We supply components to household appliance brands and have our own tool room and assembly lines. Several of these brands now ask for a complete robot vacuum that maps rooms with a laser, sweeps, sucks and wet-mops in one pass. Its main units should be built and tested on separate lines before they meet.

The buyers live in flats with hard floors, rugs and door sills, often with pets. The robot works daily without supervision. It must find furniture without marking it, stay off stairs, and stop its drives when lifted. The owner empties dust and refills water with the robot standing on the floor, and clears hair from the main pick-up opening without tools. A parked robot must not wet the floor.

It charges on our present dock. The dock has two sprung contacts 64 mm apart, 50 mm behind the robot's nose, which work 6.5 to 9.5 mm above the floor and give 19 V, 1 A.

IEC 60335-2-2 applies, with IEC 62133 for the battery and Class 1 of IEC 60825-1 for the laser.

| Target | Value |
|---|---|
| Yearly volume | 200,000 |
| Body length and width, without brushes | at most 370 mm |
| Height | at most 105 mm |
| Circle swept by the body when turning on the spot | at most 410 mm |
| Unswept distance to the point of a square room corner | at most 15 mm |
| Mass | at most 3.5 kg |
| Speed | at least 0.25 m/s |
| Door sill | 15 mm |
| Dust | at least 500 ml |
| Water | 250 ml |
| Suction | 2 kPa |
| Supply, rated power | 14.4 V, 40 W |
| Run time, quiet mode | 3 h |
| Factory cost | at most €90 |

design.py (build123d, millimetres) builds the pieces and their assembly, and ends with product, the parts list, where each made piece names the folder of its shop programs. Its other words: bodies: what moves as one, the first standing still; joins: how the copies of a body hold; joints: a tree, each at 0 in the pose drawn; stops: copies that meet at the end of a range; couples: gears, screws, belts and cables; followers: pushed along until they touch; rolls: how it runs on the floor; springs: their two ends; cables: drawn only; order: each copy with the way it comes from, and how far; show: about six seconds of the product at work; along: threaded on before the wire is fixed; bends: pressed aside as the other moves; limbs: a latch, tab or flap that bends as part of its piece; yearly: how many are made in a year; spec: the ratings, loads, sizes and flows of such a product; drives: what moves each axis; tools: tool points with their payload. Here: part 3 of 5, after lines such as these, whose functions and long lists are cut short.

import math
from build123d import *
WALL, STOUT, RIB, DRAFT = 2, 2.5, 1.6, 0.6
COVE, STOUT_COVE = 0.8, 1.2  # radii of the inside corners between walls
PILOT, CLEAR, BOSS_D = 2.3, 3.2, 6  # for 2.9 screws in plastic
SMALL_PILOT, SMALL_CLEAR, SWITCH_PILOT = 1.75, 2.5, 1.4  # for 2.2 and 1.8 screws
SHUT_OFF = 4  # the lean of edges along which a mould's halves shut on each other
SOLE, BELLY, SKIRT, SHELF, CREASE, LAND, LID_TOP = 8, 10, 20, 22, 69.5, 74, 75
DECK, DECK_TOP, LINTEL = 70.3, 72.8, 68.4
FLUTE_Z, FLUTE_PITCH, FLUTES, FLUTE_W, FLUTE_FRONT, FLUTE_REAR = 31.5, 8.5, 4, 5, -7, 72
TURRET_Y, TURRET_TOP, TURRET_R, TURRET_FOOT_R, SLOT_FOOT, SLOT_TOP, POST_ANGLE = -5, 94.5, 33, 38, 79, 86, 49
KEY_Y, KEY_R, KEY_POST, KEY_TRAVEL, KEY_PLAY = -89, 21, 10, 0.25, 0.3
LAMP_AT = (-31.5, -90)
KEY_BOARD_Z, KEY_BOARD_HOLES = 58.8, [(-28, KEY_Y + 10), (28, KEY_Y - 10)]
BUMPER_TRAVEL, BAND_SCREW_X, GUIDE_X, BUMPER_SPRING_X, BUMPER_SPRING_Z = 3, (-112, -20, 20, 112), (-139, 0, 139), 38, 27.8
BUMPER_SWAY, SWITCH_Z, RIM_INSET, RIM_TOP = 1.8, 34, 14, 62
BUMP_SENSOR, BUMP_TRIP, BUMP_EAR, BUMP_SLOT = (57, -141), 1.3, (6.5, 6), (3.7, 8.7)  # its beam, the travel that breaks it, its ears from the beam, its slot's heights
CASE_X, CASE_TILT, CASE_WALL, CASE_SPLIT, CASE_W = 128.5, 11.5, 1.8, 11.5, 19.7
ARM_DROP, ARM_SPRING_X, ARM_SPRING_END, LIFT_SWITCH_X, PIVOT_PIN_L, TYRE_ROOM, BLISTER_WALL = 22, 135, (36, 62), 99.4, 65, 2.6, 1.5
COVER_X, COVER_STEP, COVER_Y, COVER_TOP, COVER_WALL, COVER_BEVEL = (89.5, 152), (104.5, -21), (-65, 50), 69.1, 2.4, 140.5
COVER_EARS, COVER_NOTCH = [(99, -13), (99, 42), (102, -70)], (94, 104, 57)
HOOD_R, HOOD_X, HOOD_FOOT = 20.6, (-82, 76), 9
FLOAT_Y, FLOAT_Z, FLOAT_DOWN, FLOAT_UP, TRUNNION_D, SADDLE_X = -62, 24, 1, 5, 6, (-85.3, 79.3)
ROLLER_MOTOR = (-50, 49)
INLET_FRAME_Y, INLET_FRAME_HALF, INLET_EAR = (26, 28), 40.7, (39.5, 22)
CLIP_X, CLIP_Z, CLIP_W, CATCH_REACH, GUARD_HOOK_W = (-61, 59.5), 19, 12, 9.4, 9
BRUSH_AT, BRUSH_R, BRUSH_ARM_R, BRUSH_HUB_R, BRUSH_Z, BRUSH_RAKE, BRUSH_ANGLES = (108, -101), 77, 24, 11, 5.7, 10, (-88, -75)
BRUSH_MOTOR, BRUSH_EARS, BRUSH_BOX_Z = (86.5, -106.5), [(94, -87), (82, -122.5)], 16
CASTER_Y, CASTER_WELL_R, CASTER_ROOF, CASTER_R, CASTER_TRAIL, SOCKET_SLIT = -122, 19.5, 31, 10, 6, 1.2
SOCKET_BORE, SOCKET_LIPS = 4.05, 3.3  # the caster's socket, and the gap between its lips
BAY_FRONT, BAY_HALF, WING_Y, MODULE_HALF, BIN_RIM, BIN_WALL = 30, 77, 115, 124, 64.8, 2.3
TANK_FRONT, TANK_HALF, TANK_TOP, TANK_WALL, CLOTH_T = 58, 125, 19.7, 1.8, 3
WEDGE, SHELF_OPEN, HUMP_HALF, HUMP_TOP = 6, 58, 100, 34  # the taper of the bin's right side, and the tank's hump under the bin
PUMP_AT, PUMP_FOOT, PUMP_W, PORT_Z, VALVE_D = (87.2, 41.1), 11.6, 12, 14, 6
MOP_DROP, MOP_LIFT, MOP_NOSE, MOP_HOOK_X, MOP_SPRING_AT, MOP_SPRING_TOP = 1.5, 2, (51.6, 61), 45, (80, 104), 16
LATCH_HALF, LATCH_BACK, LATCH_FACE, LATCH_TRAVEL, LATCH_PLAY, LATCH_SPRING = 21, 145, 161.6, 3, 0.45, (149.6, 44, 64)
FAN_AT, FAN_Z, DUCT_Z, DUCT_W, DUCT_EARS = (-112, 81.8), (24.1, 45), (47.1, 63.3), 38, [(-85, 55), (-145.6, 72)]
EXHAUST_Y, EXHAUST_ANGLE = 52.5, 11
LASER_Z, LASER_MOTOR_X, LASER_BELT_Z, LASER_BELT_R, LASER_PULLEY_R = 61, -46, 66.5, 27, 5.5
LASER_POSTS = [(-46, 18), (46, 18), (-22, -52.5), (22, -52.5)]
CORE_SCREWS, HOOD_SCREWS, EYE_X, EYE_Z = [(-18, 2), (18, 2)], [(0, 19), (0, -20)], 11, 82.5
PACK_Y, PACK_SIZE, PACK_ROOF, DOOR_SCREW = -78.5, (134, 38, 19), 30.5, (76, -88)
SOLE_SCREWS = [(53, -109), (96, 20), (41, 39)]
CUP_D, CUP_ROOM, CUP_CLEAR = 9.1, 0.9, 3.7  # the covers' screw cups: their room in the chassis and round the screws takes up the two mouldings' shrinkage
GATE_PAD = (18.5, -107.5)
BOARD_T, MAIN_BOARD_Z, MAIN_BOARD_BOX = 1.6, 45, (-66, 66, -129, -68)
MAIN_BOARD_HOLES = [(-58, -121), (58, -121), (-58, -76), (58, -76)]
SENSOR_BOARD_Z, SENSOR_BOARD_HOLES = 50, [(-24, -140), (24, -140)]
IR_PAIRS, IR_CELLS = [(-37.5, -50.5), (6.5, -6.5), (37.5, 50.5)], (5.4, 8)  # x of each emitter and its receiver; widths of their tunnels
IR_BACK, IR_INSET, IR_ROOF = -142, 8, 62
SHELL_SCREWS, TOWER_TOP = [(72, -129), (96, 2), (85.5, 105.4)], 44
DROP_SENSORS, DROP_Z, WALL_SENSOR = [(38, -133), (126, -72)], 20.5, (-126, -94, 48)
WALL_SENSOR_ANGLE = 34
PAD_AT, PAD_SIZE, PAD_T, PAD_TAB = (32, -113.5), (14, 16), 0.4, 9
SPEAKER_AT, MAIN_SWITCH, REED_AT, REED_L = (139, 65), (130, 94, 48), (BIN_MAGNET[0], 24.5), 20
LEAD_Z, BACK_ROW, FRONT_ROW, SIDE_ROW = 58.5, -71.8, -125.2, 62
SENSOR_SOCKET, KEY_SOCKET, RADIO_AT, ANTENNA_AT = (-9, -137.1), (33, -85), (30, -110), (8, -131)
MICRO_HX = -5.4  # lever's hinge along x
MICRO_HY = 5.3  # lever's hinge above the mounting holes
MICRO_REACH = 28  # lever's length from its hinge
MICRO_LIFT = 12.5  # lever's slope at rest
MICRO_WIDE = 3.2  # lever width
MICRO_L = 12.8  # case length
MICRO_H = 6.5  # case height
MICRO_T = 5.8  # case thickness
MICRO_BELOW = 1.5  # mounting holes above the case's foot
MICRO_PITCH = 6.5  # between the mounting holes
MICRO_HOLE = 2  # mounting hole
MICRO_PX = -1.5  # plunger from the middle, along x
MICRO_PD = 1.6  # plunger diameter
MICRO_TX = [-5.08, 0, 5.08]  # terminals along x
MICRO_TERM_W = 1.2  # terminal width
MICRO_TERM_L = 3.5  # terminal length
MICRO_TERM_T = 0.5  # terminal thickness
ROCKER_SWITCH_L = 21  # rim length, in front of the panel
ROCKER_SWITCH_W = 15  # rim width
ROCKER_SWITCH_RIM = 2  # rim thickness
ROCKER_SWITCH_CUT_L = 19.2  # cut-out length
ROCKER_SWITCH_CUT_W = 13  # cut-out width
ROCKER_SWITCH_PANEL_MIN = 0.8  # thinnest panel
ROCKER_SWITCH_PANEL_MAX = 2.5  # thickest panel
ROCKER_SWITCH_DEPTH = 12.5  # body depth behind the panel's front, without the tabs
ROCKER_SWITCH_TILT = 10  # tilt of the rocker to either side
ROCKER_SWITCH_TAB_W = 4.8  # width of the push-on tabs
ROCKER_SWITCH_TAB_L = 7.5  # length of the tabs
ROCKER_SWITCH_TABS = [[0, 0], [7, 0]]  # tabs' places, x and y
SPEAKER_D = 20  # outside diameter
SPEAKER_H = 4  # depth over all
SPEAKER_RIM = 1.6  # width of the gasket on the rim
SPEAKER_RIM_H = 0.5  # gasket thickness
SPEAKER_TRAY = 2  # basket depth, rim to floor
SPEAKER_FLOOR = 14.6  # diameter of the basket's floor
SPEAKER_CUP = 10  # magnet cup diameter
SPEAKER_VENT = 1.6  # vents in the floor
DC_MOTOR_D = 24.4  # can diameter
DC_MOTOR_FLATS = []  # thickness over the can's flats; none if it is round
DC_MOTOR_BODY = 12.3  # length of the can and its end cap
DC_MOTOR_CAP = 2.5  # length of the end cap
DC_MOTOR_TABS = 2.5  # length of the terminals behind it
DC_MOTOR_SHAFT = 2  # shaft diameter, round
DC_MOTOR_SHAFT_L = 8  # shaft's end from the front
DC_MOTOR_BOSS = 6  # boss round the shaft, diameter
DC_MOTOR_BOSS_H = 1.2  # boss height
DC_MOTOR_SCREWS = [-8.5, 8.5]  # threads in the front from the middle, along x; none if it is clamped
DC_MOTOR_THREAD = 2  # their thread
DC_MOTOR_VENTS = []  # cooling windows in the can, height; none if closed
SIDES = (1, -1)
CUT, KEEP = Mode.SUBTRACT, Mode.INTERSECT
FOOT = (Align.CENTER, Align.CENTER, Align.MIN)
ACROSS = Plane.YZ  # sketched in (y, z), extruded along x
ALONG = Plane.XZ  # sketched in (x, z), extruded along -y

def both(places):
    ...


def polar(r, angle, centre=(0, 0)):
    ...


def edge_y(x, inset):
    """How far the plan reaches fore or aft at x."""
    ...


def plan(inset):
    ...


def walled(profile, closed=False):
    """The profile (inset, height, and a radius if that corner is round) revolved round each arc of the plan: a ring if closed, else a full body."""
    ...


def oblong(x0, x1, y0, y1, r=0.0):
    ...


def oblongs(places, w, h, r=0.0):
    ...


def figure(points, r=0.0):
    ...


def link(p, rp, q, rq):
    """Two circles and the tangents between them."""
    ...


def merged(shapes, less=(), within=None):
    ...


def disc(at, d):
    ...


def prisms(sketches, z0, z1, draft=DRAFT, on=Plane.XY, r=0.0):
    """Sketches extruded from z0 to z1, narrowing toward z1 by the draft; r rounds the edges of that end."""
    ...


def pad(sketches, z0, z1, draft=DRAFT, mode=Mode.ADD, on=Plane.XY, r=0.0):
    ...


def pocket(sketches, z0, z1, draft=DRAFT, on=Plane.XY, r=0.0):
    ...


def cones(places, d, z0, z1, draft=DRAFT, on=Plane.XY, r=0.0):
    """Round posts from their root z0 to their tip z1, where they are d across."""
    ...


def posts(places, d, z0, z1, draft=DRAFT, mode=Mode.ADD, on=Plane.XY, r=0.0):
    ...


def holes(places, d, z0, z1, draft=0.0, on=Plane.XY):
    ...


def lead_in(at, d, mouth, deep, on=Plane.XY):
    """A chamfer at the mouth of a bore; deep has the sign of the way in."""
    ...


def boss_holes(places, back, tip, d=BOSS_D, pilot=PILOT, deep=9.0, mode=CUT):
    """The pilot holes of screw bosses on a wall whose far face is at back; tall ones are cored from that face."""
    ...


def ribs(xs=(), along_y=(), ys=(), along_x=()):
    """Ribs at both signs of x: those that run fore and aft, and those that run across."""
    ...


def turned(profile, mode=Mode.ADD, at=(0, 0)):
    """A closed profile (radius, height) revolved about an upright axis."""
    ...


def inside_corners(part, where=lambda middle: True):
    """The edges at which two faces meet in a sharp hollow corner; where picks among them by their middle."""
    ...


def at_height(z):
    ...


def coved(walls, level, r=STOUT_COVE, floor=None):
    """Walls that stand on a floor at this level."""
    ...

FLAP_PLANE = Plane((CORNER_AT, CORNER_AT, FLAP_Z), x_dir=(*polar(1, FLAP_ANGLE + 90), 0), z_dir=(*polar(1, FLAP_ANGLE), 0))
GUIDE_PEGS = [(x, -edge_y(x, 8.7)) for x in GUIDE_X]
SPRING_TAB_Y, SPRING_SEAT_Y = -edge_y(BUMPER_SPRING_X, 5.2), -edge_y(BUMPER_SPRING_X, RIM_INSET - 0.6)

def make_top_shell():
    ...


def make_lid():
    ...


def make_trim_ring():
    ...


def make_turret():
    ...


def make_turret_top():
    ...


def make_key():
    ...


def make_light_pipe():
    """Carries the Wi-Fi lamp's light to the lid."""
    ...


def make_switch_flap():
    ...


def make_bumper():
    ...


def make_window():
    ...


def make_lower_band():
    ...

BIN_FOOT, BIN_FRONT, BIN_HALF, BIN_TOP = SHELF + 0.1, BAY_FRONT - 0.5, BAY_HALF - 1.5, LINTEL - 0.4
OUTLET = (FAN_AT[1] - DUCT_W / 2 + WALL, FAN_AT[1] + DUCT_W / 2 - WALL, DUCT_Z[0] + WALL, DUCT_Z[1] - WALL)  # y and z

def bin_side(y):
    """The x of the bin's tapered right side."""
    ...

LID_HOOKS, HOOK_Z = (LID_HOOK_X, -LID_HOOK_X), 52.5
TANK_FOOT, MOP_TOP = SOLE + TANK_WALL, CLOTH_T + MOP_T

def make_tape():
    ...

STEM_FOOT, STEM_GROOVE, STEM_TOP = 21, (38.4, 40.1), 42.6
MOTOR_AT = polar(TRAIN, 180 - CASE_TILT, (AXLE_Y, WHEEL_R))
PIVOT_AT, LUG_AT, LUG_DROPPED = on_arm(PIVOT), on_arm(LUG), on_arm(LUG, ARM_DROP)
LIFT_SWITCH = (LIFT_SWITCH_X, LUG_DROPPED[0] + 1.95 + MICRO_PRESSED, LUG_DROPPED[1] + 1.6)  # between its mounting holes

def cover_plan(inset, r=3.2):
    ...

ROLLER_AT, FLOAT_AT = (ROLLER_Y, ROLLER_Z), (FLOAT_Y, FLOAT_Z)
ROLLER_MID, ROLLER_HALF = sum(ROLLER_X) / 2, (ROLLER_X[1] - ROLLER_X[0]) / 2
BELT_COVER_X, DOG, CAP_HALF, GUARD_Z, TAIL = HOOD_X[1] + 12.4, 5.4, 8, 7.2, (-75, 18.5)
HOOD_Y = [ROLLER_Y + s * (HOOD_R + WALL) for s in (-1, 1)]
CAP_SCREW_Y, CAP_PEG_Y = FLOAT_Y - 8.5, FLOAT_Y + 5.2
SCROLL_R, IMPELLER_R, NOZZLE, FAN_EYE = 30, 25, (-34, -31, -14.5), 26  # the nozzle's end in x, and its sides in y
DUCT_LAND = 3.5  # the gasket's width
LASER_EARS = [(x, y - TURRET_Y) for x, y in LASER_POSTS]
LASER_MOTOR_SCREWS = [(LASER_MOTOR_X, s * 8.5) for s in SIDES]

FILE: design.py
LASER_BEARING_Z, ROTOR_TOP, HOOD_TOP, INDEX_TABS, COIL_LEAD = LASER_Z + 3, 71.6, 89.4, 15, (-5.3, 0)
LASER_BEARING_R = 0.3  # the corner radius of a 6803 bearing
INDEX_R, INDEX_ANGLE = 19.1, -15
INDEX_AT = polar(INDEX_R, INDEX_ANGLE)


def make_laser_base():
    top = LASER_Z + WALL
    tabs = [oblong(INDEX_R - 0.7, INDEX_R + 0.7, -2, 2).rotate(Axis.Z, 360 * k / (INDEX_TABS + 1)) for k in range(INDEX_TABS)]
    with BuildPart() as base:
        pad(merged([link((0, 0), 29, (LASER_MOTOR_X, 0), 13.5), *[link(ear, 4.2, (0, 0), 12) for ear in LASER_EARS]]), LASER_Z, top, 0)
        turned([(6.5, top), (9.7, top), (9.7, LASER_BEARING_Z), (8.48, LASER_BEARING_Z), (8.44, LASER_BEARING_Z + 4.4), (8.1, LASER_BEARING_Z + 5), (6.57, LASER_BEARING_Z + 5)])
        pad(tabs, top, top + 3, 0)  # index ring, with one tab left out
        holes([(0, 0), (LASER_MOTOR_X, 0)], 6.1, LASER_Z, top)
        holes(LASER_MOTOR_SCREWS + [COIL_LEAD], 2.3, LASER_Z, top)
        holes(LASER_EARS, CLEAR, LASER_Z, top)
    return base.part


def make_laser_rotor():
    r, foot, seat, under = LASER_BELT_R - 0.75, LASER_BEARING_Z + 0.3, LASER_BEARING_Z + 5, ROTOR_TOP - 1.8
    with BuildPart() as rotor:
        turned([(2.5, under), (11.8, under), (11.8, seat), (13.02, seat), (13.06, foot + 0.4), (13.3, foot), (14.9, foot), (15, under), (r - 1.9, under), (r - 1.8, foot), (r + 2, foot),
                (r + 2, foot + 1.2), (r, foot + 1.4), (r - 0.07, ROTOR_TOP), (2.5, ROTOR_TOP)])
        for places, tip in ((HOOD_SCREWS, HOOD_TOP - 1.6), (CORE_SCREWS, EYE_Z - 5.2)):
            posts(places, 4.6, under + 1.2, tip)
        fillet(inside_corners(rotor.part, lambda p: math.hypot(p.X, p.Y) > 15.2), COVE - 0.1)
        fillet(inside_corners(rotor.part, at_height(under)), 0.5)  # smaller beside the index sensor
        fillet(inside_corners(rotor.part, at_height(seat)), LASER_BEARING_R)
        for places, tip in ((HOOD_SCREWS, HOOD_TOP - 1.6), (CORE_SCREWS, EYE_Z - 5.2)):
            holes(places, SMALL_PILOT - 0.08, tip, tip - 6, DRAFT)
        holes(HOOD_SCREWS, 1.8, under, HOOD_TOP - 9.1, DRAFT)
        holes([INDEX_AT], 2, under, ROTOR_TOP)
    return rotor.part


def make_index_sensor():
    """Bought: a light barrier that straddles the index ring, and tells the head's angle and speed."""
    with BuildPart() as sensor:
        pad(oblongs([(0, 0)], 7.2, 4), 0, -6, 0)
        pocket(oblongs([(0, 0)], 3, 5), -3, -6, 0)
    return sensor.part


def make_laser_hood():
    r, foot = LASER_BELT_R - 0.6, LASER_BELT_Z + 0.9
    with BuildPart() as hood:
        turned([(0, HOOD_TOP), (r + 0.2, HOOD_TOP), (r + 1.3, HOOD_TOP - 1.2), (r + 1.7, foot), (r + 0.1, foot), (r - 0.3, HOOD_TOP - 1.6), (0, HOOD_TOP - 1.6)])
        fillet(inside_corners(hood.part), COVE)
        holes([(-EYE_X, EYE_Z), (EYE_X, EYE_Z)], 8, 15, 30, on=ALONG)
        holes(HOOD_SCREWS, SMALL_CLEAR, HOOD_TOP - 1.6, HOOD_TOP)
    return hood.part


def make_laser_core():
    """Bought: laser diode, lens and line sensor on their board."""
    with BuildPart() as core:
        pad(oblong(-21, 21, -8, 8, 3), EYE_Z - 5.2, EYE_Z - 4, 0)
        pad(oblong(-15, 15, -7, 6, 1), EYE_Z - 4, EYE_Z + 4.6, 0)
        posts([(-EYE_X, EYE_Z), (EYE_X, EYE_Z)], 7, 6, 19, 0, on=ALONG)
        holes(CORE_SCREWS, SMALL_CLEAR, EYE_Z - 5.2, EYE_Z - 4)
    return core.part


def make_fixed_coil():
    with BuildPart() as coil:
        turned([(4.1, LASER_Z + WALL), (6.47, LASER_Z + WALL), (6.47, LASER_BEARING_Z + 4.5), (4.1, LASER_BEARING_Z + 4.5)])
    return coil.part


def make_turning_coil():
    with BuildPart() as coil:
        turned([(1.2, LASER_BEARING_Z), (3.8, LASER_BEARING_Z), (3.8, ROTOR_TOP - 1.8), (2.47, ROTOR_TOP - 1.8), (2.47, ROTOR_TOP), (1.2, ROTOR_TOP)])
    return coil.part


def make_laser_pulley():
    r = LASER_PULLEY_R - 0.75
    with BuildPart() as pulley:
        half = [(0.985, 2), (r + 1.4, 2), (r + 1.4, 1.1), (r, 0.6)]
        turned(half + [(x, -z) for x, z in half[::-1]])
        lead_in((0, 0), 1.97, -2, 0.35)
    return pulley.part


def make_laser_belt():
    path = link((0, 0), LASER_BELT_R, (LASER_MOTOR_X, 0), LASER_PULLEY_R).wire()
    with BuildPart() as belt:
        with BuildSketch(Plane(path @ 0, z_dir=path % 0)):
            Circle(0.75)
        sweep(path=path)
    return belt.part


# ---------------------------------------------------------------- chassis

PACK_BAY = (-PACK_SIZE[0] / 2 - 0.4, PACK_SIZE[0] / 2 + 0.4, PACK_Y - PACK_SIZE[1] / 2 - 0.4, PACK_Y + PACK_SIZE[1] / 2 + 0.4)
PACK_WINDOW = (-54, 32, PACK_Y + 1.5, PACK_Y + 16.5)  # the pack's lead lies here, and its socket is reached through it
PAD_SLOTS = [(x, y + s * (PAD_SIZE[1] / 2 - 0.5)) for x, y in both([PAD_AT]) for s in SIDES]
BUMP_SCREWS, BUMP_PEGS = [both([(BUMP_SENSOR[0] + s * BUMP_EAR[0], BUMP_SENSOR[1] + BUMP_EAR[1])]) for s in SIDES]
DROP_SIZE, FLOOR, CUP_TOP, TRAY_INSET, TRAY_REAR = (14, 8, 12), BELLY + STOUT, 13.6, 35, COVER_Y[1] + 0.3
RAMP = (TRAY_INSET - RIM_INSET) / (SHELF - BELLY)  # the underside climbs to the rim at 30 degrees
ROLLER_BAY = (HOOD_X[0] - 1, BELT_COVER_X + 0.8, HOOD_Y[0] - 6.5, HOOD_Y[1] + 5)
HUBS, TOWERS, CUPS = both([BRUSH_AT]), both(SHELL_SCREWS), both([DOOR_SCREW] + SOLE_SCREWS)
CHASSIS_BOSSES = [  # places, the face that they are cored from, top
    (both(COVER_EARS + BRUSH_EARS + [INLET_EAR]), BELLY, SHELF), ([(x, CAP_SCREW_Y) for x in SADDLE_X], BELLY, FLOAT_Z), (LASER_POSTS, BELLY, LASER_Z),
    (MAIN_BOARD_HOLES[:2], BELLY, MAIN_BOARD_Z), (MAIN_BOARD_HOLES[2:], PACK_ROOF, MAIN_BOARD_Z), (SENSOR_BOARD_HOLES, BELLY, SENSOR_BOARD_Z),
    ([WALL_SENSOR[:2]], BELLY, WALL_SENSOR[2]), (DUCT_EARS, SKIRT, DUCT_Z[0])]
LEAD_FORKS = [(92, 33, 9.6), (-92, 33, 5), (0, -52.5, 36)]  # x, y and the width between the prongs


def flipped(sketch):
    return [sketch, -sketch.mirror(Plane.YZ).face()]


def widened(box, by, r):
    return oblong(box[0] - by, box[1] + by, box[2] - by, box[3] + by, r)


def wheel_opening():
    return merged([cover_plan(COVER_WALL)], within=oblong(COVER_STEP[0] + COVER_WALL, 170, -90, 90))


def ramp(z, within=0.0):
    """A point (inset, height) of the ramp, or so far behind it."""
    return TRAY_INSET + (BELLY - z) * RAMP + within, z

def finger_bays(more):
    """A finger reaches the guard's latches through these."""
    return [oblong(x - CLIP_W / 2 - 0.8 - more, x + CLIP_W / 2 + 0.8 + more, HOOD_Y[1], HOOD_Y[1] + CATCH_REACH + 5 + more, 2) for x in CLIP_X]


def shelf_lead_in():
    """The chamfer of the shelf's rear edge."""
    return prisms(figure([(WING_Y - 3, SHELF), (WING_Y + 0.5, SHELF), (WING_Y + 0.5, SHELF - 1.3)]), 1 - BIN_HALF, BIN_HALF - 1, 0, on=ACROSS)[0]


def nozzle_slot():
    """The pump's nozzle drops through here."""
    return prisms(oblong(PUMP_AT[0] - 2.5, PUMP_AT[0] + 2.5, PUMP_AT[1], TANK_FRONT + 3), SHELF + 1, PORT_Z - 1.7, SHUT_OFF)[0]


def socket_keyway():
    """The slit of the caster's socket runs on through the roof, with leaning ends."""
    ends = [(CASTER_Y + s * reach, z) for s, reach, z in ((-1, 2.6, CASTER_ROOF), (1, 2.6, CASTER_ROOF), (1, 2.05, STEM_GROOVE[0] + 0.1), (-1, 2.05, STEM_GROOVE[0] + 0.1))]
    return prisms(figure(ends), -SOCKET_SLIT / 2, SOCKET_SLIT / 2, 0, on=ACROSS)[0]


def chassis_tray():
    """The floor, its sloping edge, the rim behind the bumper and the shelf that carries the shell."""
    inside = walled([ramp(FLOOR, 2 * STOUT), (*ramp(SHELF + 1.2, 2 * STOUT), STOUT), (RIM_INSET + 2.5, RIM_TOP + 1)])
    sensor = oblong(-12, 4, -9, 9).rotate(Axis.Z, WALL_SENSOR_ANGLE).moved(Pos(*WALL_SENSOR[:2]))
    with BuildPart() as tray:
        add(walled([(TRAY_INSET, BELLY), (RIM_INSET, SHELF), (RIM_INSET + 0.4, RIM_TOP)]))
        pocket(oblong(-170, 170, COVER_Y[0] - 1.5, 170), RIM_TOP + 1, SHELF)
        pad(merged([merged([plan(1.4)], within=oblong(-170, 170, -30, WING_Y)), merged([plan(7.2)], within=oblong(-170, 170, COVER_Y[0] - 2, 0))]), SKIRT, SHELF, 0)
        add(inside & prisms(oblong(-170, 170, -170, TRAY_REAR - STOUT), RIM_TOP + 2, FLOOR, 0.6, r=STOUT_COVE)[0], mode=CUT)
        pocket(oblong(-68, 68, -170, -120), RIM_TOP + 1, SENSOR_BOARD_Z - 3)
        pocket(oblongs(both([BUMP_SENSOR]), 19, 24), RIM_TOP + 1, SWITCH_Z)
        pocket(sensor, RIM_TOP + 1, WALL_SENSOR[2] - 1)
    return tray.part


def chassis_walls():
    """Collars, bays, wells and ribs."""
    foot, (x0, x1, y0, y1) = FLOOR - 0.5, ROLLER_BAY
    outer, throat, stop = BAY_HALF + 3.4, INLET_FRAME_HALF + 0.4, BAY_FRONT - LATCH_PLAY
    side = [(BAY_HALF, stop), (BAY_HALF, WING_Y), (127.5, WING_Y), (127.5, WING_Y - 3.4), (outer, WING_Y - 3.4), (outer, stop - 3.4), (throat, stop - 3.4), (throat, stop)]
    shelf = merged([plan(2)], within=oblong(-170, 170, TRAY_REAR - 1, 170))
    with BuildPart() as walls:
        add(coved(coved(prisms(flipped(figure(side, STOUT_COVE)), foot, 67.5, 0.5), FLOOR), SHELF, floor=shelf))  # the rear bay
        pocket(oblong(-BAY_HALF - 0.9, BAY_HALF + 0.9, BAY_FRONT - 5, BAY_FRONT + 2), 70, SWITCH_Z)
        pocket(oblong(-outer - 1, 1 - BAY_HALF, OUTLET[0] - DUCT_LAND - 0.8, OUTLET[1] + DUCT_LAND + 0.8), 70, OUTLET[2] - DUCT_LAND - 0.3)  # the duct's mouth
        pocket(oblongs([(x, WING_Y - 1) for x in LID_HOOKS], 18, 7), 70, HOOK_Z - 7)  # room for the hooks of the bin's lid
        taper = [(bin_side(y) + 0.2 - out, y) for y, out in ((TRAY_REAR, 0), (WING_Y - 4, 0), (WING_Y - 4, 3), (TRAY_REAR, 3))]
        pad([oblong(BIN_HALF - 0.2, BAY_HALF + 1, TRAY_REAR, WING_Y - 4), figure(taper)], SHELF - 0.5, SHELF + 3, 0)  # rails of the bin
        add(coved(prisms(flipped(cover_plan(0)), foot, SHELF), FLOOR))  # collars of the wheel covers
        pocket(flipped(cover_plan(COVER_WALL, 4)), SHELF, FLOOR, r=STOUT_COVE)
        add(coved(prisms(widened(PACK_BAY, STOUT + 0.1, 3), foot, PACK_ROOF + STOUT), FLOOR))
        add(coved(cones([(0, CASTER_Y)], 2 * CASTER_WELL_R + 4, foot, CASTER_ROOF + WALL, r=WALL + 1), FLOOR))
        posts([(0, CASTER_Y)], 6.6, CASTER_ROOF + 1, STEM_GROOVE[1] - 0.1)
        posts(HUBS, 29, foot, BRUSH_BOX_Z)
        posts(CUPS, CUP_D + CUP_ROOM + 3.6, foot, CUP_TOP + WALL)
        pad(oblongs(both(DROP_SENSORS), DROP_SIZE[0] + 3.6, DROP_SIZE[1] + 3.6, 1.5), foot, DROP_Z + 6)
        before = merged([ribs((0, 22, 44, 66), (PACK_BAY[3] + 1, y0 - 1)), oblong(-70, 70, y0 - STOUT - 0.2, y0 - 0.2)])
        behind = merged([ribs((0, 15, 30), (y1 + 1, TRAY_REAR - 1)), ribs((54, 66), (BAY_FRONT - 1, TRAY_REAR - 1)), oblong(x0 - STOUT, x1, y1 + 0.2, y1 + STOUT + 0.2),
                         oblong(x0 - STOUT - 0.2, x0 - 0.2, y0, y1 + 1), ribs(ys=(32,), along_x=(outer - 1, COVER_STEP[0] + 1))])
        add(coved(prisms(before, foot, PACK_ROOF - 1) + prisms(behind, foot, SKIRT), FLOOR, COVE))  # walls and ribs before and behind the roller
        pad(ribs((46, 72), (y1 + 1, BAY_FRONT - 2)), foot, SWITCH_Z - 4)
        pocket(oblongs([(x, y1) for x in CLIP_X], CLIP_W + 6.4, 8), SKIRT + 1, FLOOR)  # the roller housing's catches land here
        pad([link(ear, 1, post, 1) for ear, post in zip(both([INLET_EAR]), LASER_POSTS[1::-1])], foot, SKIRT)
        pad(oblong(outer - 1, COVER_EARS[1][0] - 2, PUMP_AT[1] - PUMP_W / 2 - 2, TRAY_REAR - 1), foot, SKIRT)  # seat of the pump
        pad(ribs((44, 65), (-128.4, PACK_BAY[2] - 1)), foot, SHELF + 4)
        pad(ribs((0, 20, 40), (PACK_BAY[2], PACK_Y), [PACK_Y], (0, PACK_BAY[1])), PACK_ROOF + 1, MAIN_BOARD_Z - 6)
        pad([oblong(outer - 1, 124, y, y + RIB) for y in (63, 78, 94)] + [oblong(x, x + RIB, TRAY_REAR + 1, WING_Y - 2) for x in (101, 118)], SHELF - 0.5, SHELF + 10)
    return walls.part


def chassis_seats():
    """Posts, bosses and the seats of the units."""
    foot, (x, y, z) = FLOOR - 0.5, MAIN_SWITCH
    with BuildPart() as seats:
        for places, back, top in CHASSIS_BOSSES:
            add(coved(cones(places, BOSS_D + 0.2, back + 1.2, top), SHELF if back == SKIRT else back + STOUT, COVE))
        towers = cones(TOWERS, 9.8, foot, TOWER_TOP)
        add(coved(towers[:-2], FLOOR) + coved(towers[-2:], SHELF))
        pad([oblong(math.copysign(BAY_HALF + 2, at), at, fore - 3.4, fore + 3.4) for at, fore in TOWERS[-2:]], SKIRT, TOWER_TOP - 0.3)  # the rear ones are tied to the bay's walls
        add(coved(cones(CUPS, BOSS_D, CUP_TOP + 1, CUP_TOP + 8.1), CUP_TOP + WALL, COVE))
        posts(BUMP_SCREWS + BUMP_PEGS, 4.6, foot, SWITCH_Z)
        posts(BUMP_PEGS, SMALL_CLEAR - 0.1, SWITCH_Z, SWITCH_Z + 2, 0)
        add(coved(cones([REED_AT], 8.6, foot, SWITCH_Z), FLOOR, COVE))
        pad(oblong(-8, 8, CASTER_Y + CASTER_WELL_R, PACK_BAY[2] - 1), foot, CASTER_ROOF + WALL - 0.2)  # web
        add(coved(prisms([oblong(at - 3, at + 3, FLOAT_Y - 7, FLOAT_Y + 7.5) for at in SADDLE_X], foot, FLOAT_Z), FLOOR, COVE))  # saddles and stops of the roller housing
        pad(oblong(COVER_X[0] - 4, COVER_X[0] - 1.3, PIVOT_AT[0] - 3, PIVOT_AT[0] + 2), foot, PIVOT_AT[1] + 2)  # traps the left pivot pin, as a saddle does the right one
        pad(oblong(HOOD_X[0] - 1, HOOD_X[0] + 3.4, TAIL[0] - 1, TAIL[0] + 1), foot, TAIL[1] - (FLOAT_Y - TAIL[0]) * math.sin(math.radians(FLOAT_UP)))
        fan_tabs = [oblong(SCROLL_R + 0.05, SCROLL_R + 2, -4, 4, 0.5).rotate(Axis.Z, a).moved(Pos(FAN_AT[0], FAN_AT[1] - 1)) for a in (0, 100, 160, 310)]
        fan_tabs += [oblong(FAN_AT[0] + NOZZLE[0], FAN_AT[0] - SCROLL_R + 1, FAN_AT[1] + NOZZLE[2] + 0.05, FAN_AT[1] + NOZZLE[2] + 2)]
        add(coved(prisms(fan_tabs, SHELF - 0.5, FAN_Z[0] + 8), SHELF, COVE))
        pad(merged([disc(SPEAKER_AT, SPEAKER_D + 3.4)], [disc(SPEAKER_AT, SPEAKER_D + 0.2)]), SHELF - 0.5, SHELF + 3, 0)
        pad(merged([disc(SPEAKER_AT, SPEAKER_D + 1)], [disc(SPEAKER_AT, SPEAKER_D - 2 * SPEAKER_RIM)]), SHELF - 0.5, SHELF + 1, 0)
        panel = merged([oblong(x - 1.75, x + 1.25, y - 14, y + 14), *oblongs([(x - 4, y - 12.8), (x - 4, y + 12.8)], 7, 2.4)])
        add(coved(prisms(panel, SHELF - 0.5, z + 12, 0.5), SHELF))  # panel of the main switch
        add(coved(prisms([oblong(at - wide / 2 - 2.4, at + wide / 2 + 2.4, fore - 1.3, fore + 1.3) for at, fore, wide in LEAD_FORKS], foot, LEAD_Z + 2, 0.5), FLOOR, COVE))
        pocket([oblong(at - wide / 2, at + wide / 2, fore - 2, fore + 2) for at, fore, wide in LEAD_FORKS], LEAD_Z + 2, LEAD_Z - 1.4)
    return seats.part


def chassis_openings():
    """All that is taken out."""
    x, y, z = MAIN_SWITCH
    with BuildPart() as room:
        pad(oblong(-170, 170, TRAY_REAR, 180), BELLY - 1, SKIRT, r=STOUT_COVE)  # over the tank
        pad(merged([oblong(-SHELF_OPEN, SHELF_OPEN, TRAY_REAR + 0.5, 180, 3), oblong(-170, 170, WING_Y + 0.2, 180)]), SKIRT - 1, SHELF + 1, 0)
        pad(flipped(wheel_opening()), SHELF, BELLY - 1)
        pad(merged([oblong(*ROLLER_BAY, 2), *finger_bays(0)]), BELLY - 1, FLOOR + 1, 0)
        add([shelf_lead_in(), nozzle_slot(), socket_keyway()])
        pad(oblongs([PUMP_AT], PUMP_W + 0.3, PUMP_W + 0.3, 1.5), SHELF, PUMP_FOOT, 0.5)
        pad(widened(PACK_BAY, 0, 1.1), BELLY, PACK_ROOF, r=COVE)
        pad(oblong(*PACK_WINDOW, 3), PACK_ROOF, PACK_ROOF + STOUT, 0)
        posts(BUMP_SCREWS, SMALL_PILOT - 0.08, SWITCH_Z, SWITCH_Z - 6)
        posts([REED_AT], 5.05, SWITCH_Z, SWITCH_Z - REED_L)
        posts(CUPS, CUP_D + CUP_ROOM, BELLY, CUP_TOP)
        posts(CUPS, PILOT, CUP_TOP, CUP_TOP + 6.8, 0)
        posts(TOWERS, 6.2, BELLY - 1, TOWER_TOP - WALL)
        posts(TOWERS, CLEAR, TOWER_TOP - WALL, TOWER_TOP, 0)
        for places, back, top in CHASSIS_BOSSES:
            boss_holes(places, back, top, mode=Mode.ADD)
        posts([(0, CASTER_Y)], 2 * CASTER_WELL_R, BELLY, CASTER_ROOF, r=1)
        posts([(0, CASTER_Y)], SOCKET_BORE, CASTER_ROOF, STEM_GROOVE[0] + 0.1, 0)
        pad(merged([disc((0, CASTER_Y), SOCKET_BORE)], within=oblongs([(0, CASTER_Y)], SOCKET_LIPS, 10)[0]), CASTER_ROOF, STEM_TOP, 0)  # two straight lips: the stem meets only their middles
        pad(oblongs([(0, CASTER_Y)], SOCKET_SLIT, 10), STEM_TOP, CASTER_ROOF + WALL, 0)  # the slit lets the socket snap
        posts(HUBS, 25.4, BELLY, BRUSH_BOX_Z - 1.8)
        posts(HUBS, 8, BELLY, BRUSH_BOX_Z, 0)
        pad(flipped(link(BRUSH_AT, 10.4, BRUSH_MOTOR, 13.4)), SHELF + 2, BRUSH_BOX_Z)
        pad(oblongs(both(DROP_SENSORS), DROP_SIZE[0] + 0.1, DROP_SIZE[1] + 0.1), DROP_Z + 6, DROP_Z, 0.5)
        pad(oblongs(both(DROP_SENSORS), DROP_SIZE[0] - 2.4, DROP_SIZE[1] - 2, 1), BELLY, DROP_Z)  # they look down these tunnels
        pad(oblongs(both([PAD_AT]), PAD_SIZE[0] - 3, PAD_SIZE[1] - 5, 1), FLOOR, BELLY, 0)
        pad(oblongs(PAD_SLOTS, 5.2, 1.2), SOLE, FLOOR, 0)
        pad([oblong(at - 1.2, at + 1.2, FLOAT_Y - 4.4, FLOAT_Y + 5.6) for at in SADDLE_X], BELLY, FLOAT_Z - 4.8)
        for at in SADDLE_X:
            posts([FLOAT_AT], TRUNNION_D + 0.25, at - 3.1, at + 3.1, 0, on=ACROSS)
        posts([(at, CAP_PEG_Y) for at in SADDLE_X], 1.9, FLOAT_Z, FLOAT_Z - 3, 0)
        posts([SPEAKER_AT] + [polar(5.5, a, SPEAKER_AT) for a in range(0, 360, 45)], 3, SKIRT, SHELF, 0)
        pad(oblongs([(y, z)], ROCKER_SWITCH_CUT_L, ROCKER_SWITCH_CUT_W), x + 2, x - 2, 0, on=ACROSS)
        pad(oblongs([(y, z)], ROCKER_SWITCH_L + 0.6, ROCKER_SWITCH_W + 0.6), x + 2, x, 0, on=ACROSS)
        sway = BUMPER_SWAY  # the slots flare at 45 degrees: a knock from the side also drives the bumper back
        slots = [merged([link((at, fore + 0.15), 1.85, (at + s * sway, fore + 0.15 + sway), 1.85) for s in SIDES] + [oblong(at - sway - 1.85, at + sway + 1.85, fore + 0.15, fore + (6 if at else 5.1), 1.84)]) for at, fore in GUIDE_PEGS]
        pad(slots, SHELF - 1, SHELF + 3, 0)
        pad(oblongs(both([(BUMPER_SPRING_X, SPRING_SEAT_Y - 3)]), 6.6, 6), SWITCH_Z, BUMPER_SPRING_Z - 3.1, 0)
    return room.part


def make_chassis():
    under_slope = walled([(TRAY_INSET + STOUT, BELLY - 1), ramp(BELLY, STOUT), ramp(SHELF - 1, STOUT), (0, SHELF - 1), (0, BELLY - 1)], closed=True)
    blisters = Part(prisms(flipped(link(BRUSH_AT, 14.3, BRUSH_MOTOR, 15.4)), SHELF, BRUSH_BOX_Z - 1.8)) - walled([ramp(BELLY, 1), ramp(SHELF, 1)])
    plinths = Part(prisms([oblong(x - PAD_SIZE[0] / 2 - 0.75, x + PAD_SIZE[0] / 2 + 0.75, -150, y + PAD_SIZE[1] / 2 + 1.8, 1.5) for x, y in both([PAD_AT])], BELLY + 0.5, SOLE, 0))
    with BuildPart() as chassis:
        add([chassis_walls(), chassis_seats()])
        add(under_slope, mode=CUT)
        add([chassis_tray(), blisters])
        add(plinths & walled([ramp(SOLE, 0.2), ramp(BELLY + 0.5, 0.2)]))  # the ramp runs on, down to the charging pads
        posts([GATE_PAD], 6, BELLY + 0.5, SOLE)  # takes the gate's scar, clear of the pads and the bottom cover
        pad([merged([oblong(x - 6.5, x + 6.5, y - 7, y + 12)], [plan(RIM_INSET + 1)], plan(4.8 if x else 5.4)) for x, y in GUIDE_PEGS], SHELF, SHELF + 2.4, 0)  # the bumper's guides
        buffers = merged(oblongs(both([(BUMP_SENSOR[0], -150)]), 10, 30), [plan(RIM_INSET + 1)], plan(2.15).moved(Pos(Y=BUMPER_TRAVEL)))
        pad(buffers, SHELF, SHELF + 2.4, 0)  # they take the knock
        pad(oblongs(both([(BUMPER_SPRING_X, SPRING_SEAT_Y - 0.5)]), 9.6, 5), SHELF, SWITCH_Z - 2)  # cradles of its springs
        add(chassis_openings(), mode=CUT)
    return chassis.part


def screw_cups(places):
    """Cups that sink a cover's screws into the chassis."""
    posts(places, CUP_D, BELLY - 0.5, CUP_TOP)
    holes(places, 6.3, SOLE, CUP_TOP - 1.8, DRAFT)
    holes(places, CUP_CLEAR, SOLE, CUP_TOP)


def door_plan(more):
    return merged([widened(PACK_BAY, 2 + more, 3 + more), *[link(at, 5.6 + more, (at[0] / 2, at[1]), 5.6 + more) for at in both([DOOR_SCREW])]])


def make_battery_door():
    with BuildPart() as door:
        pad(door_plan(0), SOLE, BELLY, 0)
        screw_cups(both([DOOR_SCREW]))
    return door.part


def make_bottom_cover():
    """Its edge slopes with the chassis' ramp and lies just behind it, so that a sill meets no step."""
    pads = oblong(-PAD_AT[0] - PAD_SIZE[0] / 2 - 1.05, PAD_AT[0] + PAD_SIZE[0] / 2 + 1.05, -170, PAD_AT[1] + PAD_SIZE[1] / 2 + 2.1, 1.8)
    openings = [door_plan(0.5), widened(ROLLER_BAY, 0.2, 2), *finger_bays(0.2), *flipped(oblong(COVER_STEP[0] + COVER_WALL, 170, COVER_Y[0] + COVER_WALL, 60)), pads,
                disc((0, CASTER_Y), 2 * CASTER_WELL_R + 0.6), *[link(at, 14, (1.2 * at[0], 1.2 * at[1]), 14) for at in HUBS], oblong(-170, 170, TRAY_REAR, 180)]
    edge = ramp(BELLY - 0.5, 0.3)
    with BuildPart() as cover:
        add(walled([ramp(SOLE, 0.3), edge, (edge[0], BELLY)]))
        pocket(merged(openings), SOLE, BELLY, 0)
        screw_cups(both(SOLE_SCREWS))
    return cover.part


def make_pack_pad():
    with BuildPart() as foam:
        pad(oblong(-60, 60, -6, 6, 3), 0, 2, 0)
    return foam.part


PAD_FOLD = FLOOR - SOLE + 0.15


def make_charging_pad(folded=True):
    """Two tabs go through the floor and are folded over it; one takes the lead."""
    (w, l), t = PAD_SIZE, PAD_T
    toe = l / 2 + t + PAD_TAB - (PAD_FOLD - t) - 1.5 * t * math.pi / 2
    outer, inner = ([(l / 2, PAD_FOLD), (toe, PAD_FOLD)], [(l / 2 - t, PAD_FOLD + t), (toe, PAD_FOLD + t)]) if folded else ([(l / 2, PAD_TAB)], [(l / 2 - t, PAD_TAB)])
    with BuildPart() as contact:
        with BuildSketch(ACROSS):
            with BuildLine():
                FilletPolyline((0, -t), (l / 2, -t), *outer, radius=[2 * t, t][:len(outer)])
                FilletPolyline((0, 0), (l / 2 - t, 0), *inner, radius=[t, 2 * t][:len(inner)])
                Line(outer[-1], inner[-1])
                mirror(about=Plane.YZ)
            make_face()
        extrude(amount=2.5, both=True)
        pad(oblong(-w / 2, w / 2, 1.2 - l / 2, l / 2 - 1.2, 1.5), -t, 0, 0)
    return contact.part


# ---------------------------------------------------------------- boards and bought electrics

def bare_board(outline, places, d):
    with BuildPart() as board:
        pad(outline, 0, BOARD_T, 0)
        holes(places, d, 0, BOARD_T)
    return board.part


KEY_BOARD_BOX = (-37, 37, KEY_Y - 15, KEY_Y + 15)


def make_main_board():
    return bare_board(oblong(*MAIN_BOARD_BOX, 3), MAIN_BOARD_HOLES, CLEAR)


def make_key_board():
    return bare_board(oblong(*KEY_BOARD_BOX, 3), KEY_BOARD_HOLES, 2.7)


def make_sensor_board():
    return bare_board(merged([plan(IR_INSET)], within=oblong(-60, 60, -170, -134)), SENSOR_BOARD_HOLES, CLEAR)


HOOD_SEAT = SENSOR_BOARD_Z + BOARD_T


def ir_tunnels(pair):
    return sorted((x - wide / 2, x + wide / 2) for x, wide in zip(pair, IR_CELLS))


def ir_blocks():
    outlines = [oblong(low[0] - RIB, high[1] + RIB, -170, IR_BACK + RIB) for low, high in map(ir_tunnels, IR_PAIRS)]
    front = prisms(plan(IR_INSET), HOOD_SEAT, IR_ROOF + RIB, SHUT_OFF)[0]
    return [block & front for block in prisms(outlines, HOOD_SEAT, IR_ROOF + RIB)]


def make_sensor_hood():
    """Black; each emitter and each receiver looks out of a tunnel of its own, with a double wall between them."""
    with BuildPart() as hood:
        pad([oblong(x - 13.5, x + 13.5, IR_BACK - 7, IR_BACK) for x, _ in SENSOR_BOARD_HOLES] + [disc(at, 7) for at in SENSOR_BOARD_HOLES], HOOD_SEAT, HOOD_SEAT + 1.6, 0)
        add(ir_blocks())
        for low, high in map(ir_tunnels, IR_PAIRS):
            pocket([oblong(*low, -170, IR_BACK), oblong(*high, -170, IR_BACK), oblong(low[1] + RIB, high[0] - RIB, IR_BACK - 10, IR_BACK)], HOOD_SEAT, IR_ROOF)
        fillet(inside_corners(hood.part, lambda p: p.Z > HOOD_SEAT + 2), COVE)
        holes(SENSOR_BOARD_HOLES, CLEAR, HOOD_SEAT, HOOD_SEAT + 1.6)
    return hood.part


def make_bump_sensor():
    """Bought: a light barrier, whose upright beam lies on the z axis."""
    x, y = BUMP_EAR
    with BuildPart() as sensor:
        pad(oblong(-3, 3, -2, y + 3), 0, sum(BUMP_SLOT), 0)
        pocket(oblong(-4, 4, -3, y), *BUMP_SLOT, 0)
        pad(link((-x, y), 3, (x, y), 3), 0, 1.6, 0)
        holes(both([BUMP_EAR]), SMALL_CLEAR, 0, 1.6)
    return sensor.part


def make_battery_pack():
    length, wide, high = PACK_SIZE
    with BuildPart() as pack:
        pad(oblong(-wide / 2, wide / 2, 0, high, high / 2 - 0.5), -length / 2, length / 2, 0, on=ACROSS)  # four 18650 cells and their protection, in a sleeve
    return pack.part


def make_antenna():
    with BuildPart() as antenna:
        pad(oblong(-17, 17, -4, 4, 1), 0, -0.3, 0)
        pad(oblong(10, 14, -1.5, 1.5), -0.3, -1.2, 0)  # the lead is soldered here
    return antenna.part


def make_tact_switch():
    with BuildPart() as body:
        Box(6, 6, 3.5, align=FOOT)
        pad(oblongs([(x, y) for x in (-3.7, 3.7) for y in (-2.25, 2.25)], 1.6, 0.7), 0, 0.3, 0)
        holes([(0, 0)], 3.6, 3.5, 2.7 - KEY_TRAVEL)
    return body.part


def make_tact_button():
    with BuildPart() as button:
        posts([(0, 0)], 3.5, 2.7, 5, 0)
    return button.part


def make_drop_sensor():
    with BuildPart() as sensor:
        Box(*DROP_SIZE, align=FOOT)
        holes([(-3, 0), (3, 0)], 3.4, 0, 1.5)  # emitter and receiver
    return sensor.part


def make_reed_switch():
    with BuildPart() as sensor:
        turned([(0, 0), (2.1, 0), (2.5, 0.4), (2.5, REED_L), (0, REED_L)])
    return sensor.part


def make_magnet():
    with BuildPart() as magnet:
        Cylinder(3, 3, align=FOOT)
    return magnet.part


def make_wall_sensor():
    with BuildPart() as sensor:
        pad(link((0, 0), 3.6, (-5, 0), 4), 0, 1.8, 0)
        pad(oblong(-11, -4, -7, 7, 1), 0, 10, 0)
        holes([(0, 0)], CLEAR, 0, 1.8)
        holes([(-3, 6), (3, 6)], 3.4, -11, -9.5, on=ACROSS)
    return sensor.part


# ---------------------------------------------------------------- standard parts

def screw(d, length, head, high, tip):
    with BuildPart() as part:
        turned([(0, -length), (tip[0] / 2, -length), (d / 2, tip[1] - length), (d / 2, 0), (head / 2, 0), (head / 2, 0.5 * high), (0.3 * head, high), (0, high)])
        pocket(merged([oblong(-0.26 * head, 0.26 * head, -0.3, 0.3), oblong(-0.3, 0.3, -0.26 * head, 0.26 * head)]), high, 0.45 * high, 0)
    return part.part


def tapping(d, length):
    return screw(d, length, round(1.9 * d, 1), round(0.83 * d, 1), (0.2 * d, 0.8 * d))


def pan_head(d, length):
    return screw(d, length, {2: 4, 2.5: 5, 3: 5.6}[d], round(0.8 * d + 0.05, 1), (0.76 * d, 0.12 * d))


def dowel(d, length):
    with BuildPart() as pin:
        turned([(0, 0), (0.4 * d, 0), (d / 2, 0.1 * d), (d / 2, length - 0.1 * d), (0.4 * d, length), (0, length)])
    return pin.part


def sleeve(bore, outside, length, r=0.0):
    """A bush, a ring of a bearing with its outer corners of r, or the room of a coil spring."""
    with BuildPart() as ring:
        turned([(bore / 2, 0), (outside / 2, 0), (outside / 2, length), (bore / 2, length)])
        if r:
            fillet(ring.edges().filter_by(GeomType.CIRCLE).group_by(SortBy.RADIUS)[-1], r)
    return ring.part


# ---------------------------------------------------------------- switches, speaker and laser motor, to their data sheets

def make_microswitch_case():
    top = MICRO_H - MICRO_BELOW
    with BuildPart() as case:
        with Locations((0, top - MICRO_H / 2, MICRO_T / 2)):
            Box(MICRO_L, MICRO_H, MICRO_T)
        chamfer(case.edges().filter_by(Axis.Z), 0.4)
        with Locations((-MICRO_PITCH / 2, 0, MICRO_T / 2), (MICRO_PITCH / 2, 0, MICRO_T / 2)):
            Cylinder(MICRO_HOLE / 2, MICRO_T, mode=Mode.SUBTRACT)
        with Locations((MICRO_PX, top - 1.4, MICRO_T / 2)):
            Box(MICRO_PD + 0.9, 2.8, MICRO_PD + 0.1, mode=Mode.SUBTRACT)  # the plunger's guide
        with Locations((MICRO_HX, MICRO_HY, MICRO_T / 2)):
            Cylinder(0.65, MICRO_WIDE + 0.2, mode=Mode.SUBTRACT)  # groove for the lever's hinge
        with BuildSketch(Plane.XY.offset(MICRO_T - 1.2)):
            with Locations((0, top - MICRO_H / 2)):
                Rectangle(MICRO_L, MICRO_H)
                Rectangle(MICRO_L - 0.4, MICRO_H - 0.4, mode=Mode.SUBTRACT)
        extrude(amount=0.15, mode=Mode.SUBTRACT)  # joint of case and cover
    return case.part


def make_microswitch_lever():
    under = (MICRO_PX - MICRO_HX) * math.tan(math.radians(MICRO_LIFT)) + MICRO_HY  # the lever's height over the plunger
    foot = MICRO_H - MICRO_BELOW - 1
    with BuildPart() as lever:
        with Locations(Location((MICRO_HX, MICRO_HY, MICRO_T / 2), (0, 0, MICRO_LIFT))):
            Cylinder(0.6, MICRO_WIDE)  # rolled end, the hinge
            with Locations((MICRO_REACH / 2, 0, 0)):
                Box(MICRO_REACH, 0.3, MICRO_WIDE)
        with Locations(Location((MICRO_PX, (under - 0.1 + foot) / 2, MICRO_T / 2), (90, 0, 0))):
            Cylinder(MICRO_PD / 2, under - 0.1 - foot)  # the plunger, which follows the lever
    return lever.part


def make_microswitch_terminals():
    with BuildPart() as tabs:
        with Locations(*[(x, -MICRO_BELOW - MICRO_TERM_L / 2, MICRO_T / 2) for x in MICRO_TX]):
            Box(MICRO_TERM_T, MICRO_TERM_L, MICRO_TERM_W)
    return tabs.part


def make_rocker_switch_housing():
    with BuildPart() as housing:
        with Locations((0, 0, ROCKER_SWITCH_RIM / 2)):
            Box(ROCKER_SWITCH_L, ROCKER_SWITCH_W, ROCKER_SWITCH_RIM)
        fillet(housing.edges().filter_by(Axis.Z), 1)
        chamfer(housing.faces().sort_by(Axis.Z)[-1].edges(), 0.5)
        with Locations((0, 0, -ROCKER_SWITCH_DEPTH / 2)):
            Box(ROCKER_SWITCH_CUT_L - 0.3, ROCKER_SWITCH_CUT_W - 0.3, ROCKER_SWITCH_DEPTH)
        with BuildSketch(Plane.XZ):  # snap wedges at both ends; their slopes take every panel thickness
            end = ROCKER_SWITCH_CUT_L / 2 - 0.2
            Polygon((end, -ROCKER_SWITCH_PANEL_MIN), (end + 0.75, -ROCKER_SWITCH_PANEL_MAX - 0.4), (end, -ROCKER_SWITCH_DEPTH * 0.65), align=None)
            mirror(about=Plane.YZ)
        extrude(amount=ROCKER_SWITCH_CUT_W * 0.22, both=True)
        with Locations((0, 0, -2.5 - ROCKER_SWITCH_L / 10)):  # well for the rocker
            Box(ROCKER_SWITCH_CUT_L - 2.3, ROCKER_SWITCH_CUT_W - 1.7, ROCKER_SWITCH_L, align=(Align.CENTER, Align.CENTER, Align.MIN), mode=Mode.SUBTRACT)
        with Locations(Location((0, 0, ROCKER_SWITCH_RIM / 2), (90, 0, 0))):
            Cylinder(0.65, ROCKER_SWITCH_CUT_W - 0.8, mode=Mode.SUBTRACT)  # the rocker's pivots snap in here
        with Locations(*[(x, y, -ROCKER_SWITCH_DEPTH - ROCKER_SWITCH_TAB_L / 2) for x, y in ROCKER_SWITCH_TABS]):
            Box(0.8, ROCKER_SWITCH_TAB_W, ROCKER_SWITCH_TAB_L)
        with Locations(*[Location((x, y, -ROCKER_SWITCH_DEPTH - ROCKER_SWITCH_TAB_L * 0.6), (0, 90, 0)) for x, y in ROCKER_SWITCH_TABS]):
            Cylinder(ROCKER_SWITCH_TAB_W / 7, 2, mode=Mode.SUBTRACT)
    return housing.part


def make_rocker_switch_rocker():
    r, slope = ROCKER_SWITCH_CUT_L / 2 - 1.3, math.tan(math.radians(ROCKER_SWITCH_TILT))
    top = ROCKER_SWITCH_RIM / 2 + 0.3  # height of the V's bottom above the pivot
    with BuildPart() as level:
        with BuildSketch(Plane.XZ):
            Circle(r)
            Polygon((0, top), (r, top + r * slope), (r, -2), (-r, -2), (-r, top + r * slope), align=None, mode=Mode.INTERSECT)
        extrude(amount=ROCKER_SWITCH_CUT_W / 2 - 1, both=True)
        with Locations(Location((0, 0, 0), (90, 0, 0))):
            Cylinder(0.6, ROCKER_SWITCH_CUT_W - 0.9)
        with BuildSketch(Plane(Location((0.55 * r, 0, top + 0.55 * r * slope), (0, -ROCKER_SWITCH_TILT, 0)))):
            Rectangle(r * 0.4, 0.6)  # I: on
        extrude(amount=-0.2, mode=Mode.SUBTRACT)
        with BuildSketch(Plane(Location((-0.55 * r, 0, top + 0.55 * r * slope), (0, ROCKER_SWITCH_TILT, 0)))):
            Circle(r * 0.2)  # O: off
            Circle(r * 0.2 - 0.5, mode=Mode.SUBTRACT)
        extrude(amount=-0.2, mode=Mode.SUBTRACT)
    with BuildPart() as rocker:
        with Locations(Location((0, 0, ROCKER_SWITCH_RIM / 2), (0, -ROCKER_SWITCH_TILT, 0))):
            add(level.part)
    return rocker.part


def make_speaker_basket():
    a, b, g = SPEAKER_D / 2 - SPEAKER_RIM - 0.8, SPEAKER_FLOOR / 2, -SPEAKER_RIM_H
    with BuildPart() as basket:
        with BuildSketch(Plane.XZ):  # 0.5 mm sheet, pressed to a tray with a flat rim
            with BuildLine():
                Polyline((0, -SPEAKER_TRAY), (b, -SPEAKER_TRAY), (a, g), (SPEAKER_D / 2, g), (SPEAKER_D / 2, g - 0.5), (a + 0.5, g - 0.5), (b + 0.4, -SPEAKER_TRAY - 0.5), (0, -SPEAKER_TRAY - 0.5), close=True)
            make_face()
        revolve(axis=Axis.Z)
        with PolarLocations((SPEAKER_CUP + SPEAKER_FLOOR) / 4, 6):
            Cylinder(SPEAKER_VENT / 2, 100, mode=Mode.SUBTRACT)
        with Locations((0, 0, -SPEAKER_H)):
            Cylinder(SPEAKER_CUP / 2, SPEAKER_H - SPEAKER_TRAY, align=(Align.CENTER, Align.CENTER, Align.MIN))  # the magnet in its cup
        fillet(basket.edges().group_by(Axis.Z)[0], 0.5)
    return basket.part


def make_speaker_cone():
    a, g, c = SPEAKER_D / 2 - SPEAKER_RIM, -SPEAKER_RIM_H, SPEAKER_CUP * 0.36
    roll, low = 0.07 * SPEAKER_D, -SPEAKER_TRAY + 0.6
    with BuildPart() as cone:
        with BuildSketch(Plane.XZ):  # rim, roll, cone and dome: one curve drawn twice, 0.25 mm apart
            with BuildLine():
                for up in (0, 0.25):
                    Line((a - 0.02, g + up), (a - 0.8, g + up))
                    ThreePointArc((a - 0.8, g + up), (a - 0.8 - roll / 2, g + up + 0.1 * roll), (a - 0.8 - roll, g + up))
                    Line((a - 0.8 - roll, g + up), (c, low + up))
                    ThreePointArc((c, low + up), (c / 2, low + up + 0.19 * c), (0, low + up + 0.25 * c))
                Line((a - 0.02, g), (a - 0.02, g + 0.25))
                Line((0, low + 0.25 * c), (0, low + 0.25 * c + 0.25))
            make_face()
        revolve(axis=Axis.Z)
    return cone.part


def make_speaker_gasket():
    with BuildPart() as gasket:
        Cylinder(SPEAKER_D / 2, SPEAKER_RIM_H, align=(Align.CENTER, Align.CENTER, Align.MAX))
        Cylinder(SPEAKER_D / 2 - SPEAKER_RIM, SPEAKER_RIM_H, align=(Align.CENTER, Align.CENTER, Align.MAX), mode=Mode.SUBTRACT)
    return gasket.part

def make_speaker_terminals():
    wide = (SPEAKER_FLOOR - SPEAKER_CUP) / 2 - 0.6
    with BuildPart() as terminals:
        with Locations((0, -(SPEAKER_FLOOR + SPEAKER_CUP) / 4, -SPEAKER_TRAY - 0.5)):
            Box(SPEAKER_CUP * 0.38, wide, 0.6, align=(Align.CENTER, Align.CENTER, Align.MAX))
        with Locations((-SPEAKER_CUP * 0.1, -(SPEAKER_FLOOR + SPEAKER_CUP) / 4, -SPEAKER_TRAY - 1.1), (SPEAKER_CUP * 0.1, -(SPEAKER_FLOOR + SPEAKER_CUP) / 4, -SPEAKER_TRAY - 1.1)):
            Cylinder(min(wide, SPEAKER_CUP * 0.2) * 0.4, 0.2, align=(Align.CENTER, Align.CENTER, Align.MAX))  # solder
    return terminals.part


def dc_motor_helper(width, top, length):
    with BuildSketch(Plane.XY.offset(top)) as outline:
        Circle(width / 2)
        for flats in DC_MOTOR_FLATS:
            Rectangle(width + 1, flats + width - DC_MOTOR_D, mode=Mode.INTERSECT)
    return extrude(outline.sketch, -length)


def make_dc_motor_motor():
    top = Align.CENTER, Align.CENTER, Align.MAX
    with BuildPart() as motor:
        add(dc_motor_helper(DC_MOTOR_D, 0, DC_MOTOR_BODY - DC_MOTOR_CAP))
        fillet(motor.faces().sort_by(Axis.Z)[-1].edges(), 0.9)  # the can is drawn from sheet
        add(dc_motor_helper(DC_MOTOR_D - 1, DC_MOTOR_CAP - DC_MOTOR_BODY, DC_MOTOR_CAP))  # plastic end cap
        Cylinder(DC_MOTOR_BOSS / 2, DC_MOTOR_BOSS_H, align=(Align.CENTER, Align.CENTER, Align.MIN))
        Cylinder(DC_MOTOR_SHAFT / 2 + 0.02, 2 * DC_MOTOR_BOSS_H + 2, mode=Mode.SUBTRACT)
        with Locations((0, 0, -DC_MOTOR_BODY)):
            Cylinder(DC_MOTOR_BOSS / 2, DC_MOTOR_TABS / 2, align=top)  # rear bearing
        with Locations((-DC_MOTOR_D * 0.33, 0, -DC_MOTOR_BODY), (DC_MOTOR_D * 0.33, 0, -DC_MOTOR_BODY)):
            Box(0.4, DC_MOTOR_D * 0.1, DC_MOTOR_TABS, align=top)  # terminals
        for x in DC_MOTOR_SCREWS:
            with Locations((x, 0, 0)):
                Cylinder(DC_MOTOR_THREAD / 2, 6, mode=Mode.SUBTRACT)
        for high in DC_MOTOR_VENTS:
            with Locations((0, DC_MOTOR_D / 2, -high), (0, -DC_MOTOR_D / 2, -high)):
                Box(DC_MOTOR_D * 0.35, 4, high, mode=Mode.SUBTRACT)
    return motor.part


def make_dc_motor_shaft():
    with BuildPart() as shaft:
        with Locations((0, 0, -DC_MOTOR_BOSS_H - 0.9)):
            Cylinder(DC_MOTOR_SHAFT / 2, DC_MOTOR_SHAFT_L + DC_MOTOR_BOSS_H + 0.9, align=(Align.CENTER, Align.CENTER, Align.MIN))
        chamfer(shaft.edges().group_by(Axis.Z)[-1], 0.2)
    return shaft.part

# ---------------------------------------------------------------- assembly

ARM = {s: Plane((s * CASE_X, *MOTOR_AT), x_dir=(0, *polar(1, -CASE_TILT)), z_dir=(s, 0, 0)).location for s in SIDES}
ON_X = ACROSS.location  # a piece's z along the robot's x
DOWN, TURRET = Rot(180, 0, 0), Pos(0, TURRET_Y)
ROLLER = Pos(ROLLER_MID, *ROLLER_AT)
ROLLER_DRIVE = ON_X * Pos(*ROLLER_MOTOR, HOOD_X[1] - WALL)
BRUSH = {s: Pos(s * BRUSH_AT[0], BRUSH_AT[1]) for s in SIDES}
BRUSH_TURNED = {s: BRUSH[s] * Rot(Z=a) for s, a in zip(SIDES, BRUSH_ANGLES)}
SWITCHES = [Pos(s * LIFT_SWITCH[0], LIFT_SWITCH[1], LIFT_SWITCH[2] + s * MICRO_T / 2) * (DOWN if s > 0 else Rot(Z=180)) for s in SIDES]  # levers forward, their tips outboard
EXHAUST = Plane((-edge_y(EXHAUST_Y, STOUT + 0.3), EXHAUST_Y, FLUTE_Z + FLUTE_PITCH * (FLUTES - 1) / 2), x_dir=(*polar(1, 90 - EXHAUST_ANGLE), 0), z_dir=(*polar(1, -EXHAUST_ANGLE), 0))
MAIN_SWITCH_AT = ON_X * Pos(MAIN_SWITCH[1], MAIN_SWITCH[2], MAIN_SWITCH[0])
SPEAKER, LASER_DRIVE = Pos(*SPEAKER_AT, SHELF + 1) * DOWN, TURRET * Pos(LASER_MOTOR_X, 0, LASER_Z) * Rot(Z=90)
ARM_SPRING = [(LUG_AT[0] + 2.1, LUG_AT[1]), (ARM_SPRING_END[0] - 2.15, ARM_SPRING_END[1])]
ARM_SPRING_L, BUMPER_SPRING_L = math.dist(*ARM_SPRING), SPRING_SEAT_Y - SPRING_TAB_Y


def make_arm_spring():
    return sleeve(4.6, 6, ARM_SPRING_L)


def make_bumper_spring():
    return sleeve(5.2, 5.9, BUMPER_SPRING_L)


def make_mop_spring():
    return sleeve(5.2, 5.9, MOP_SPRING_TOP - MOP_TOP)


def make_latch_spring():
    return sleeve(4.5, 5.5, LATCH_SPRING[2] - LATCH_SPRING[1])


def copies(piece, places):
    return [place * piece for place in places]


def in_arms(points, z):
    return [ARM[s] * Pos(x, s * y, z) for s in SIDES for x, y in points]


def at(points, z, turn=Location()):
    return [Pos(x, y, z) * turn for x, y in points]


if __name__ == "__main__":
    long_screw, short_screw, small_screw = tapping(2.9, 9.5), tapping(2.9, 8), tapping(2.2, 6.5)
    tape = make_tape()
    assembly = Compound(children=[
        Location() * make_chassis(),  # Chassis-1
        Location() * make_top_shell(),  # Top shell-1
        Location() * make_lid(),  # Lid-1
        Location() * make_trim_ring(),  # Trim ring-1
        TURRET * make_turret(),  # Turret-1
        TURRET * Pos(Z=TURRET_TOP) * make_turret_top(),  # Turret top-1
        *copies(make_key(), [Pos(0, KEY_Y) * Rot(Z=a) for a in (0, 180)]),  # Key
        Pos(*ANTENNA_AT, DECK) * make_antenna(),  # Antenna-1
        Pos(*LAMP_AT) * make_light_pipe(),  # Light pipe-1
        FLAP_PLANE.location * make_switch_flap(),  # Switch flap-1
        *copies(long_screw, at(both(SHELL_SCREWS), TOWER_TOP - WALL, DOWN)),  # Shell screw
        Location() * make_bumper(),  # Bumper-1
        Location() * make_window(),  # Window-1
        Location() * make_lower_band(),  # Lower band-1
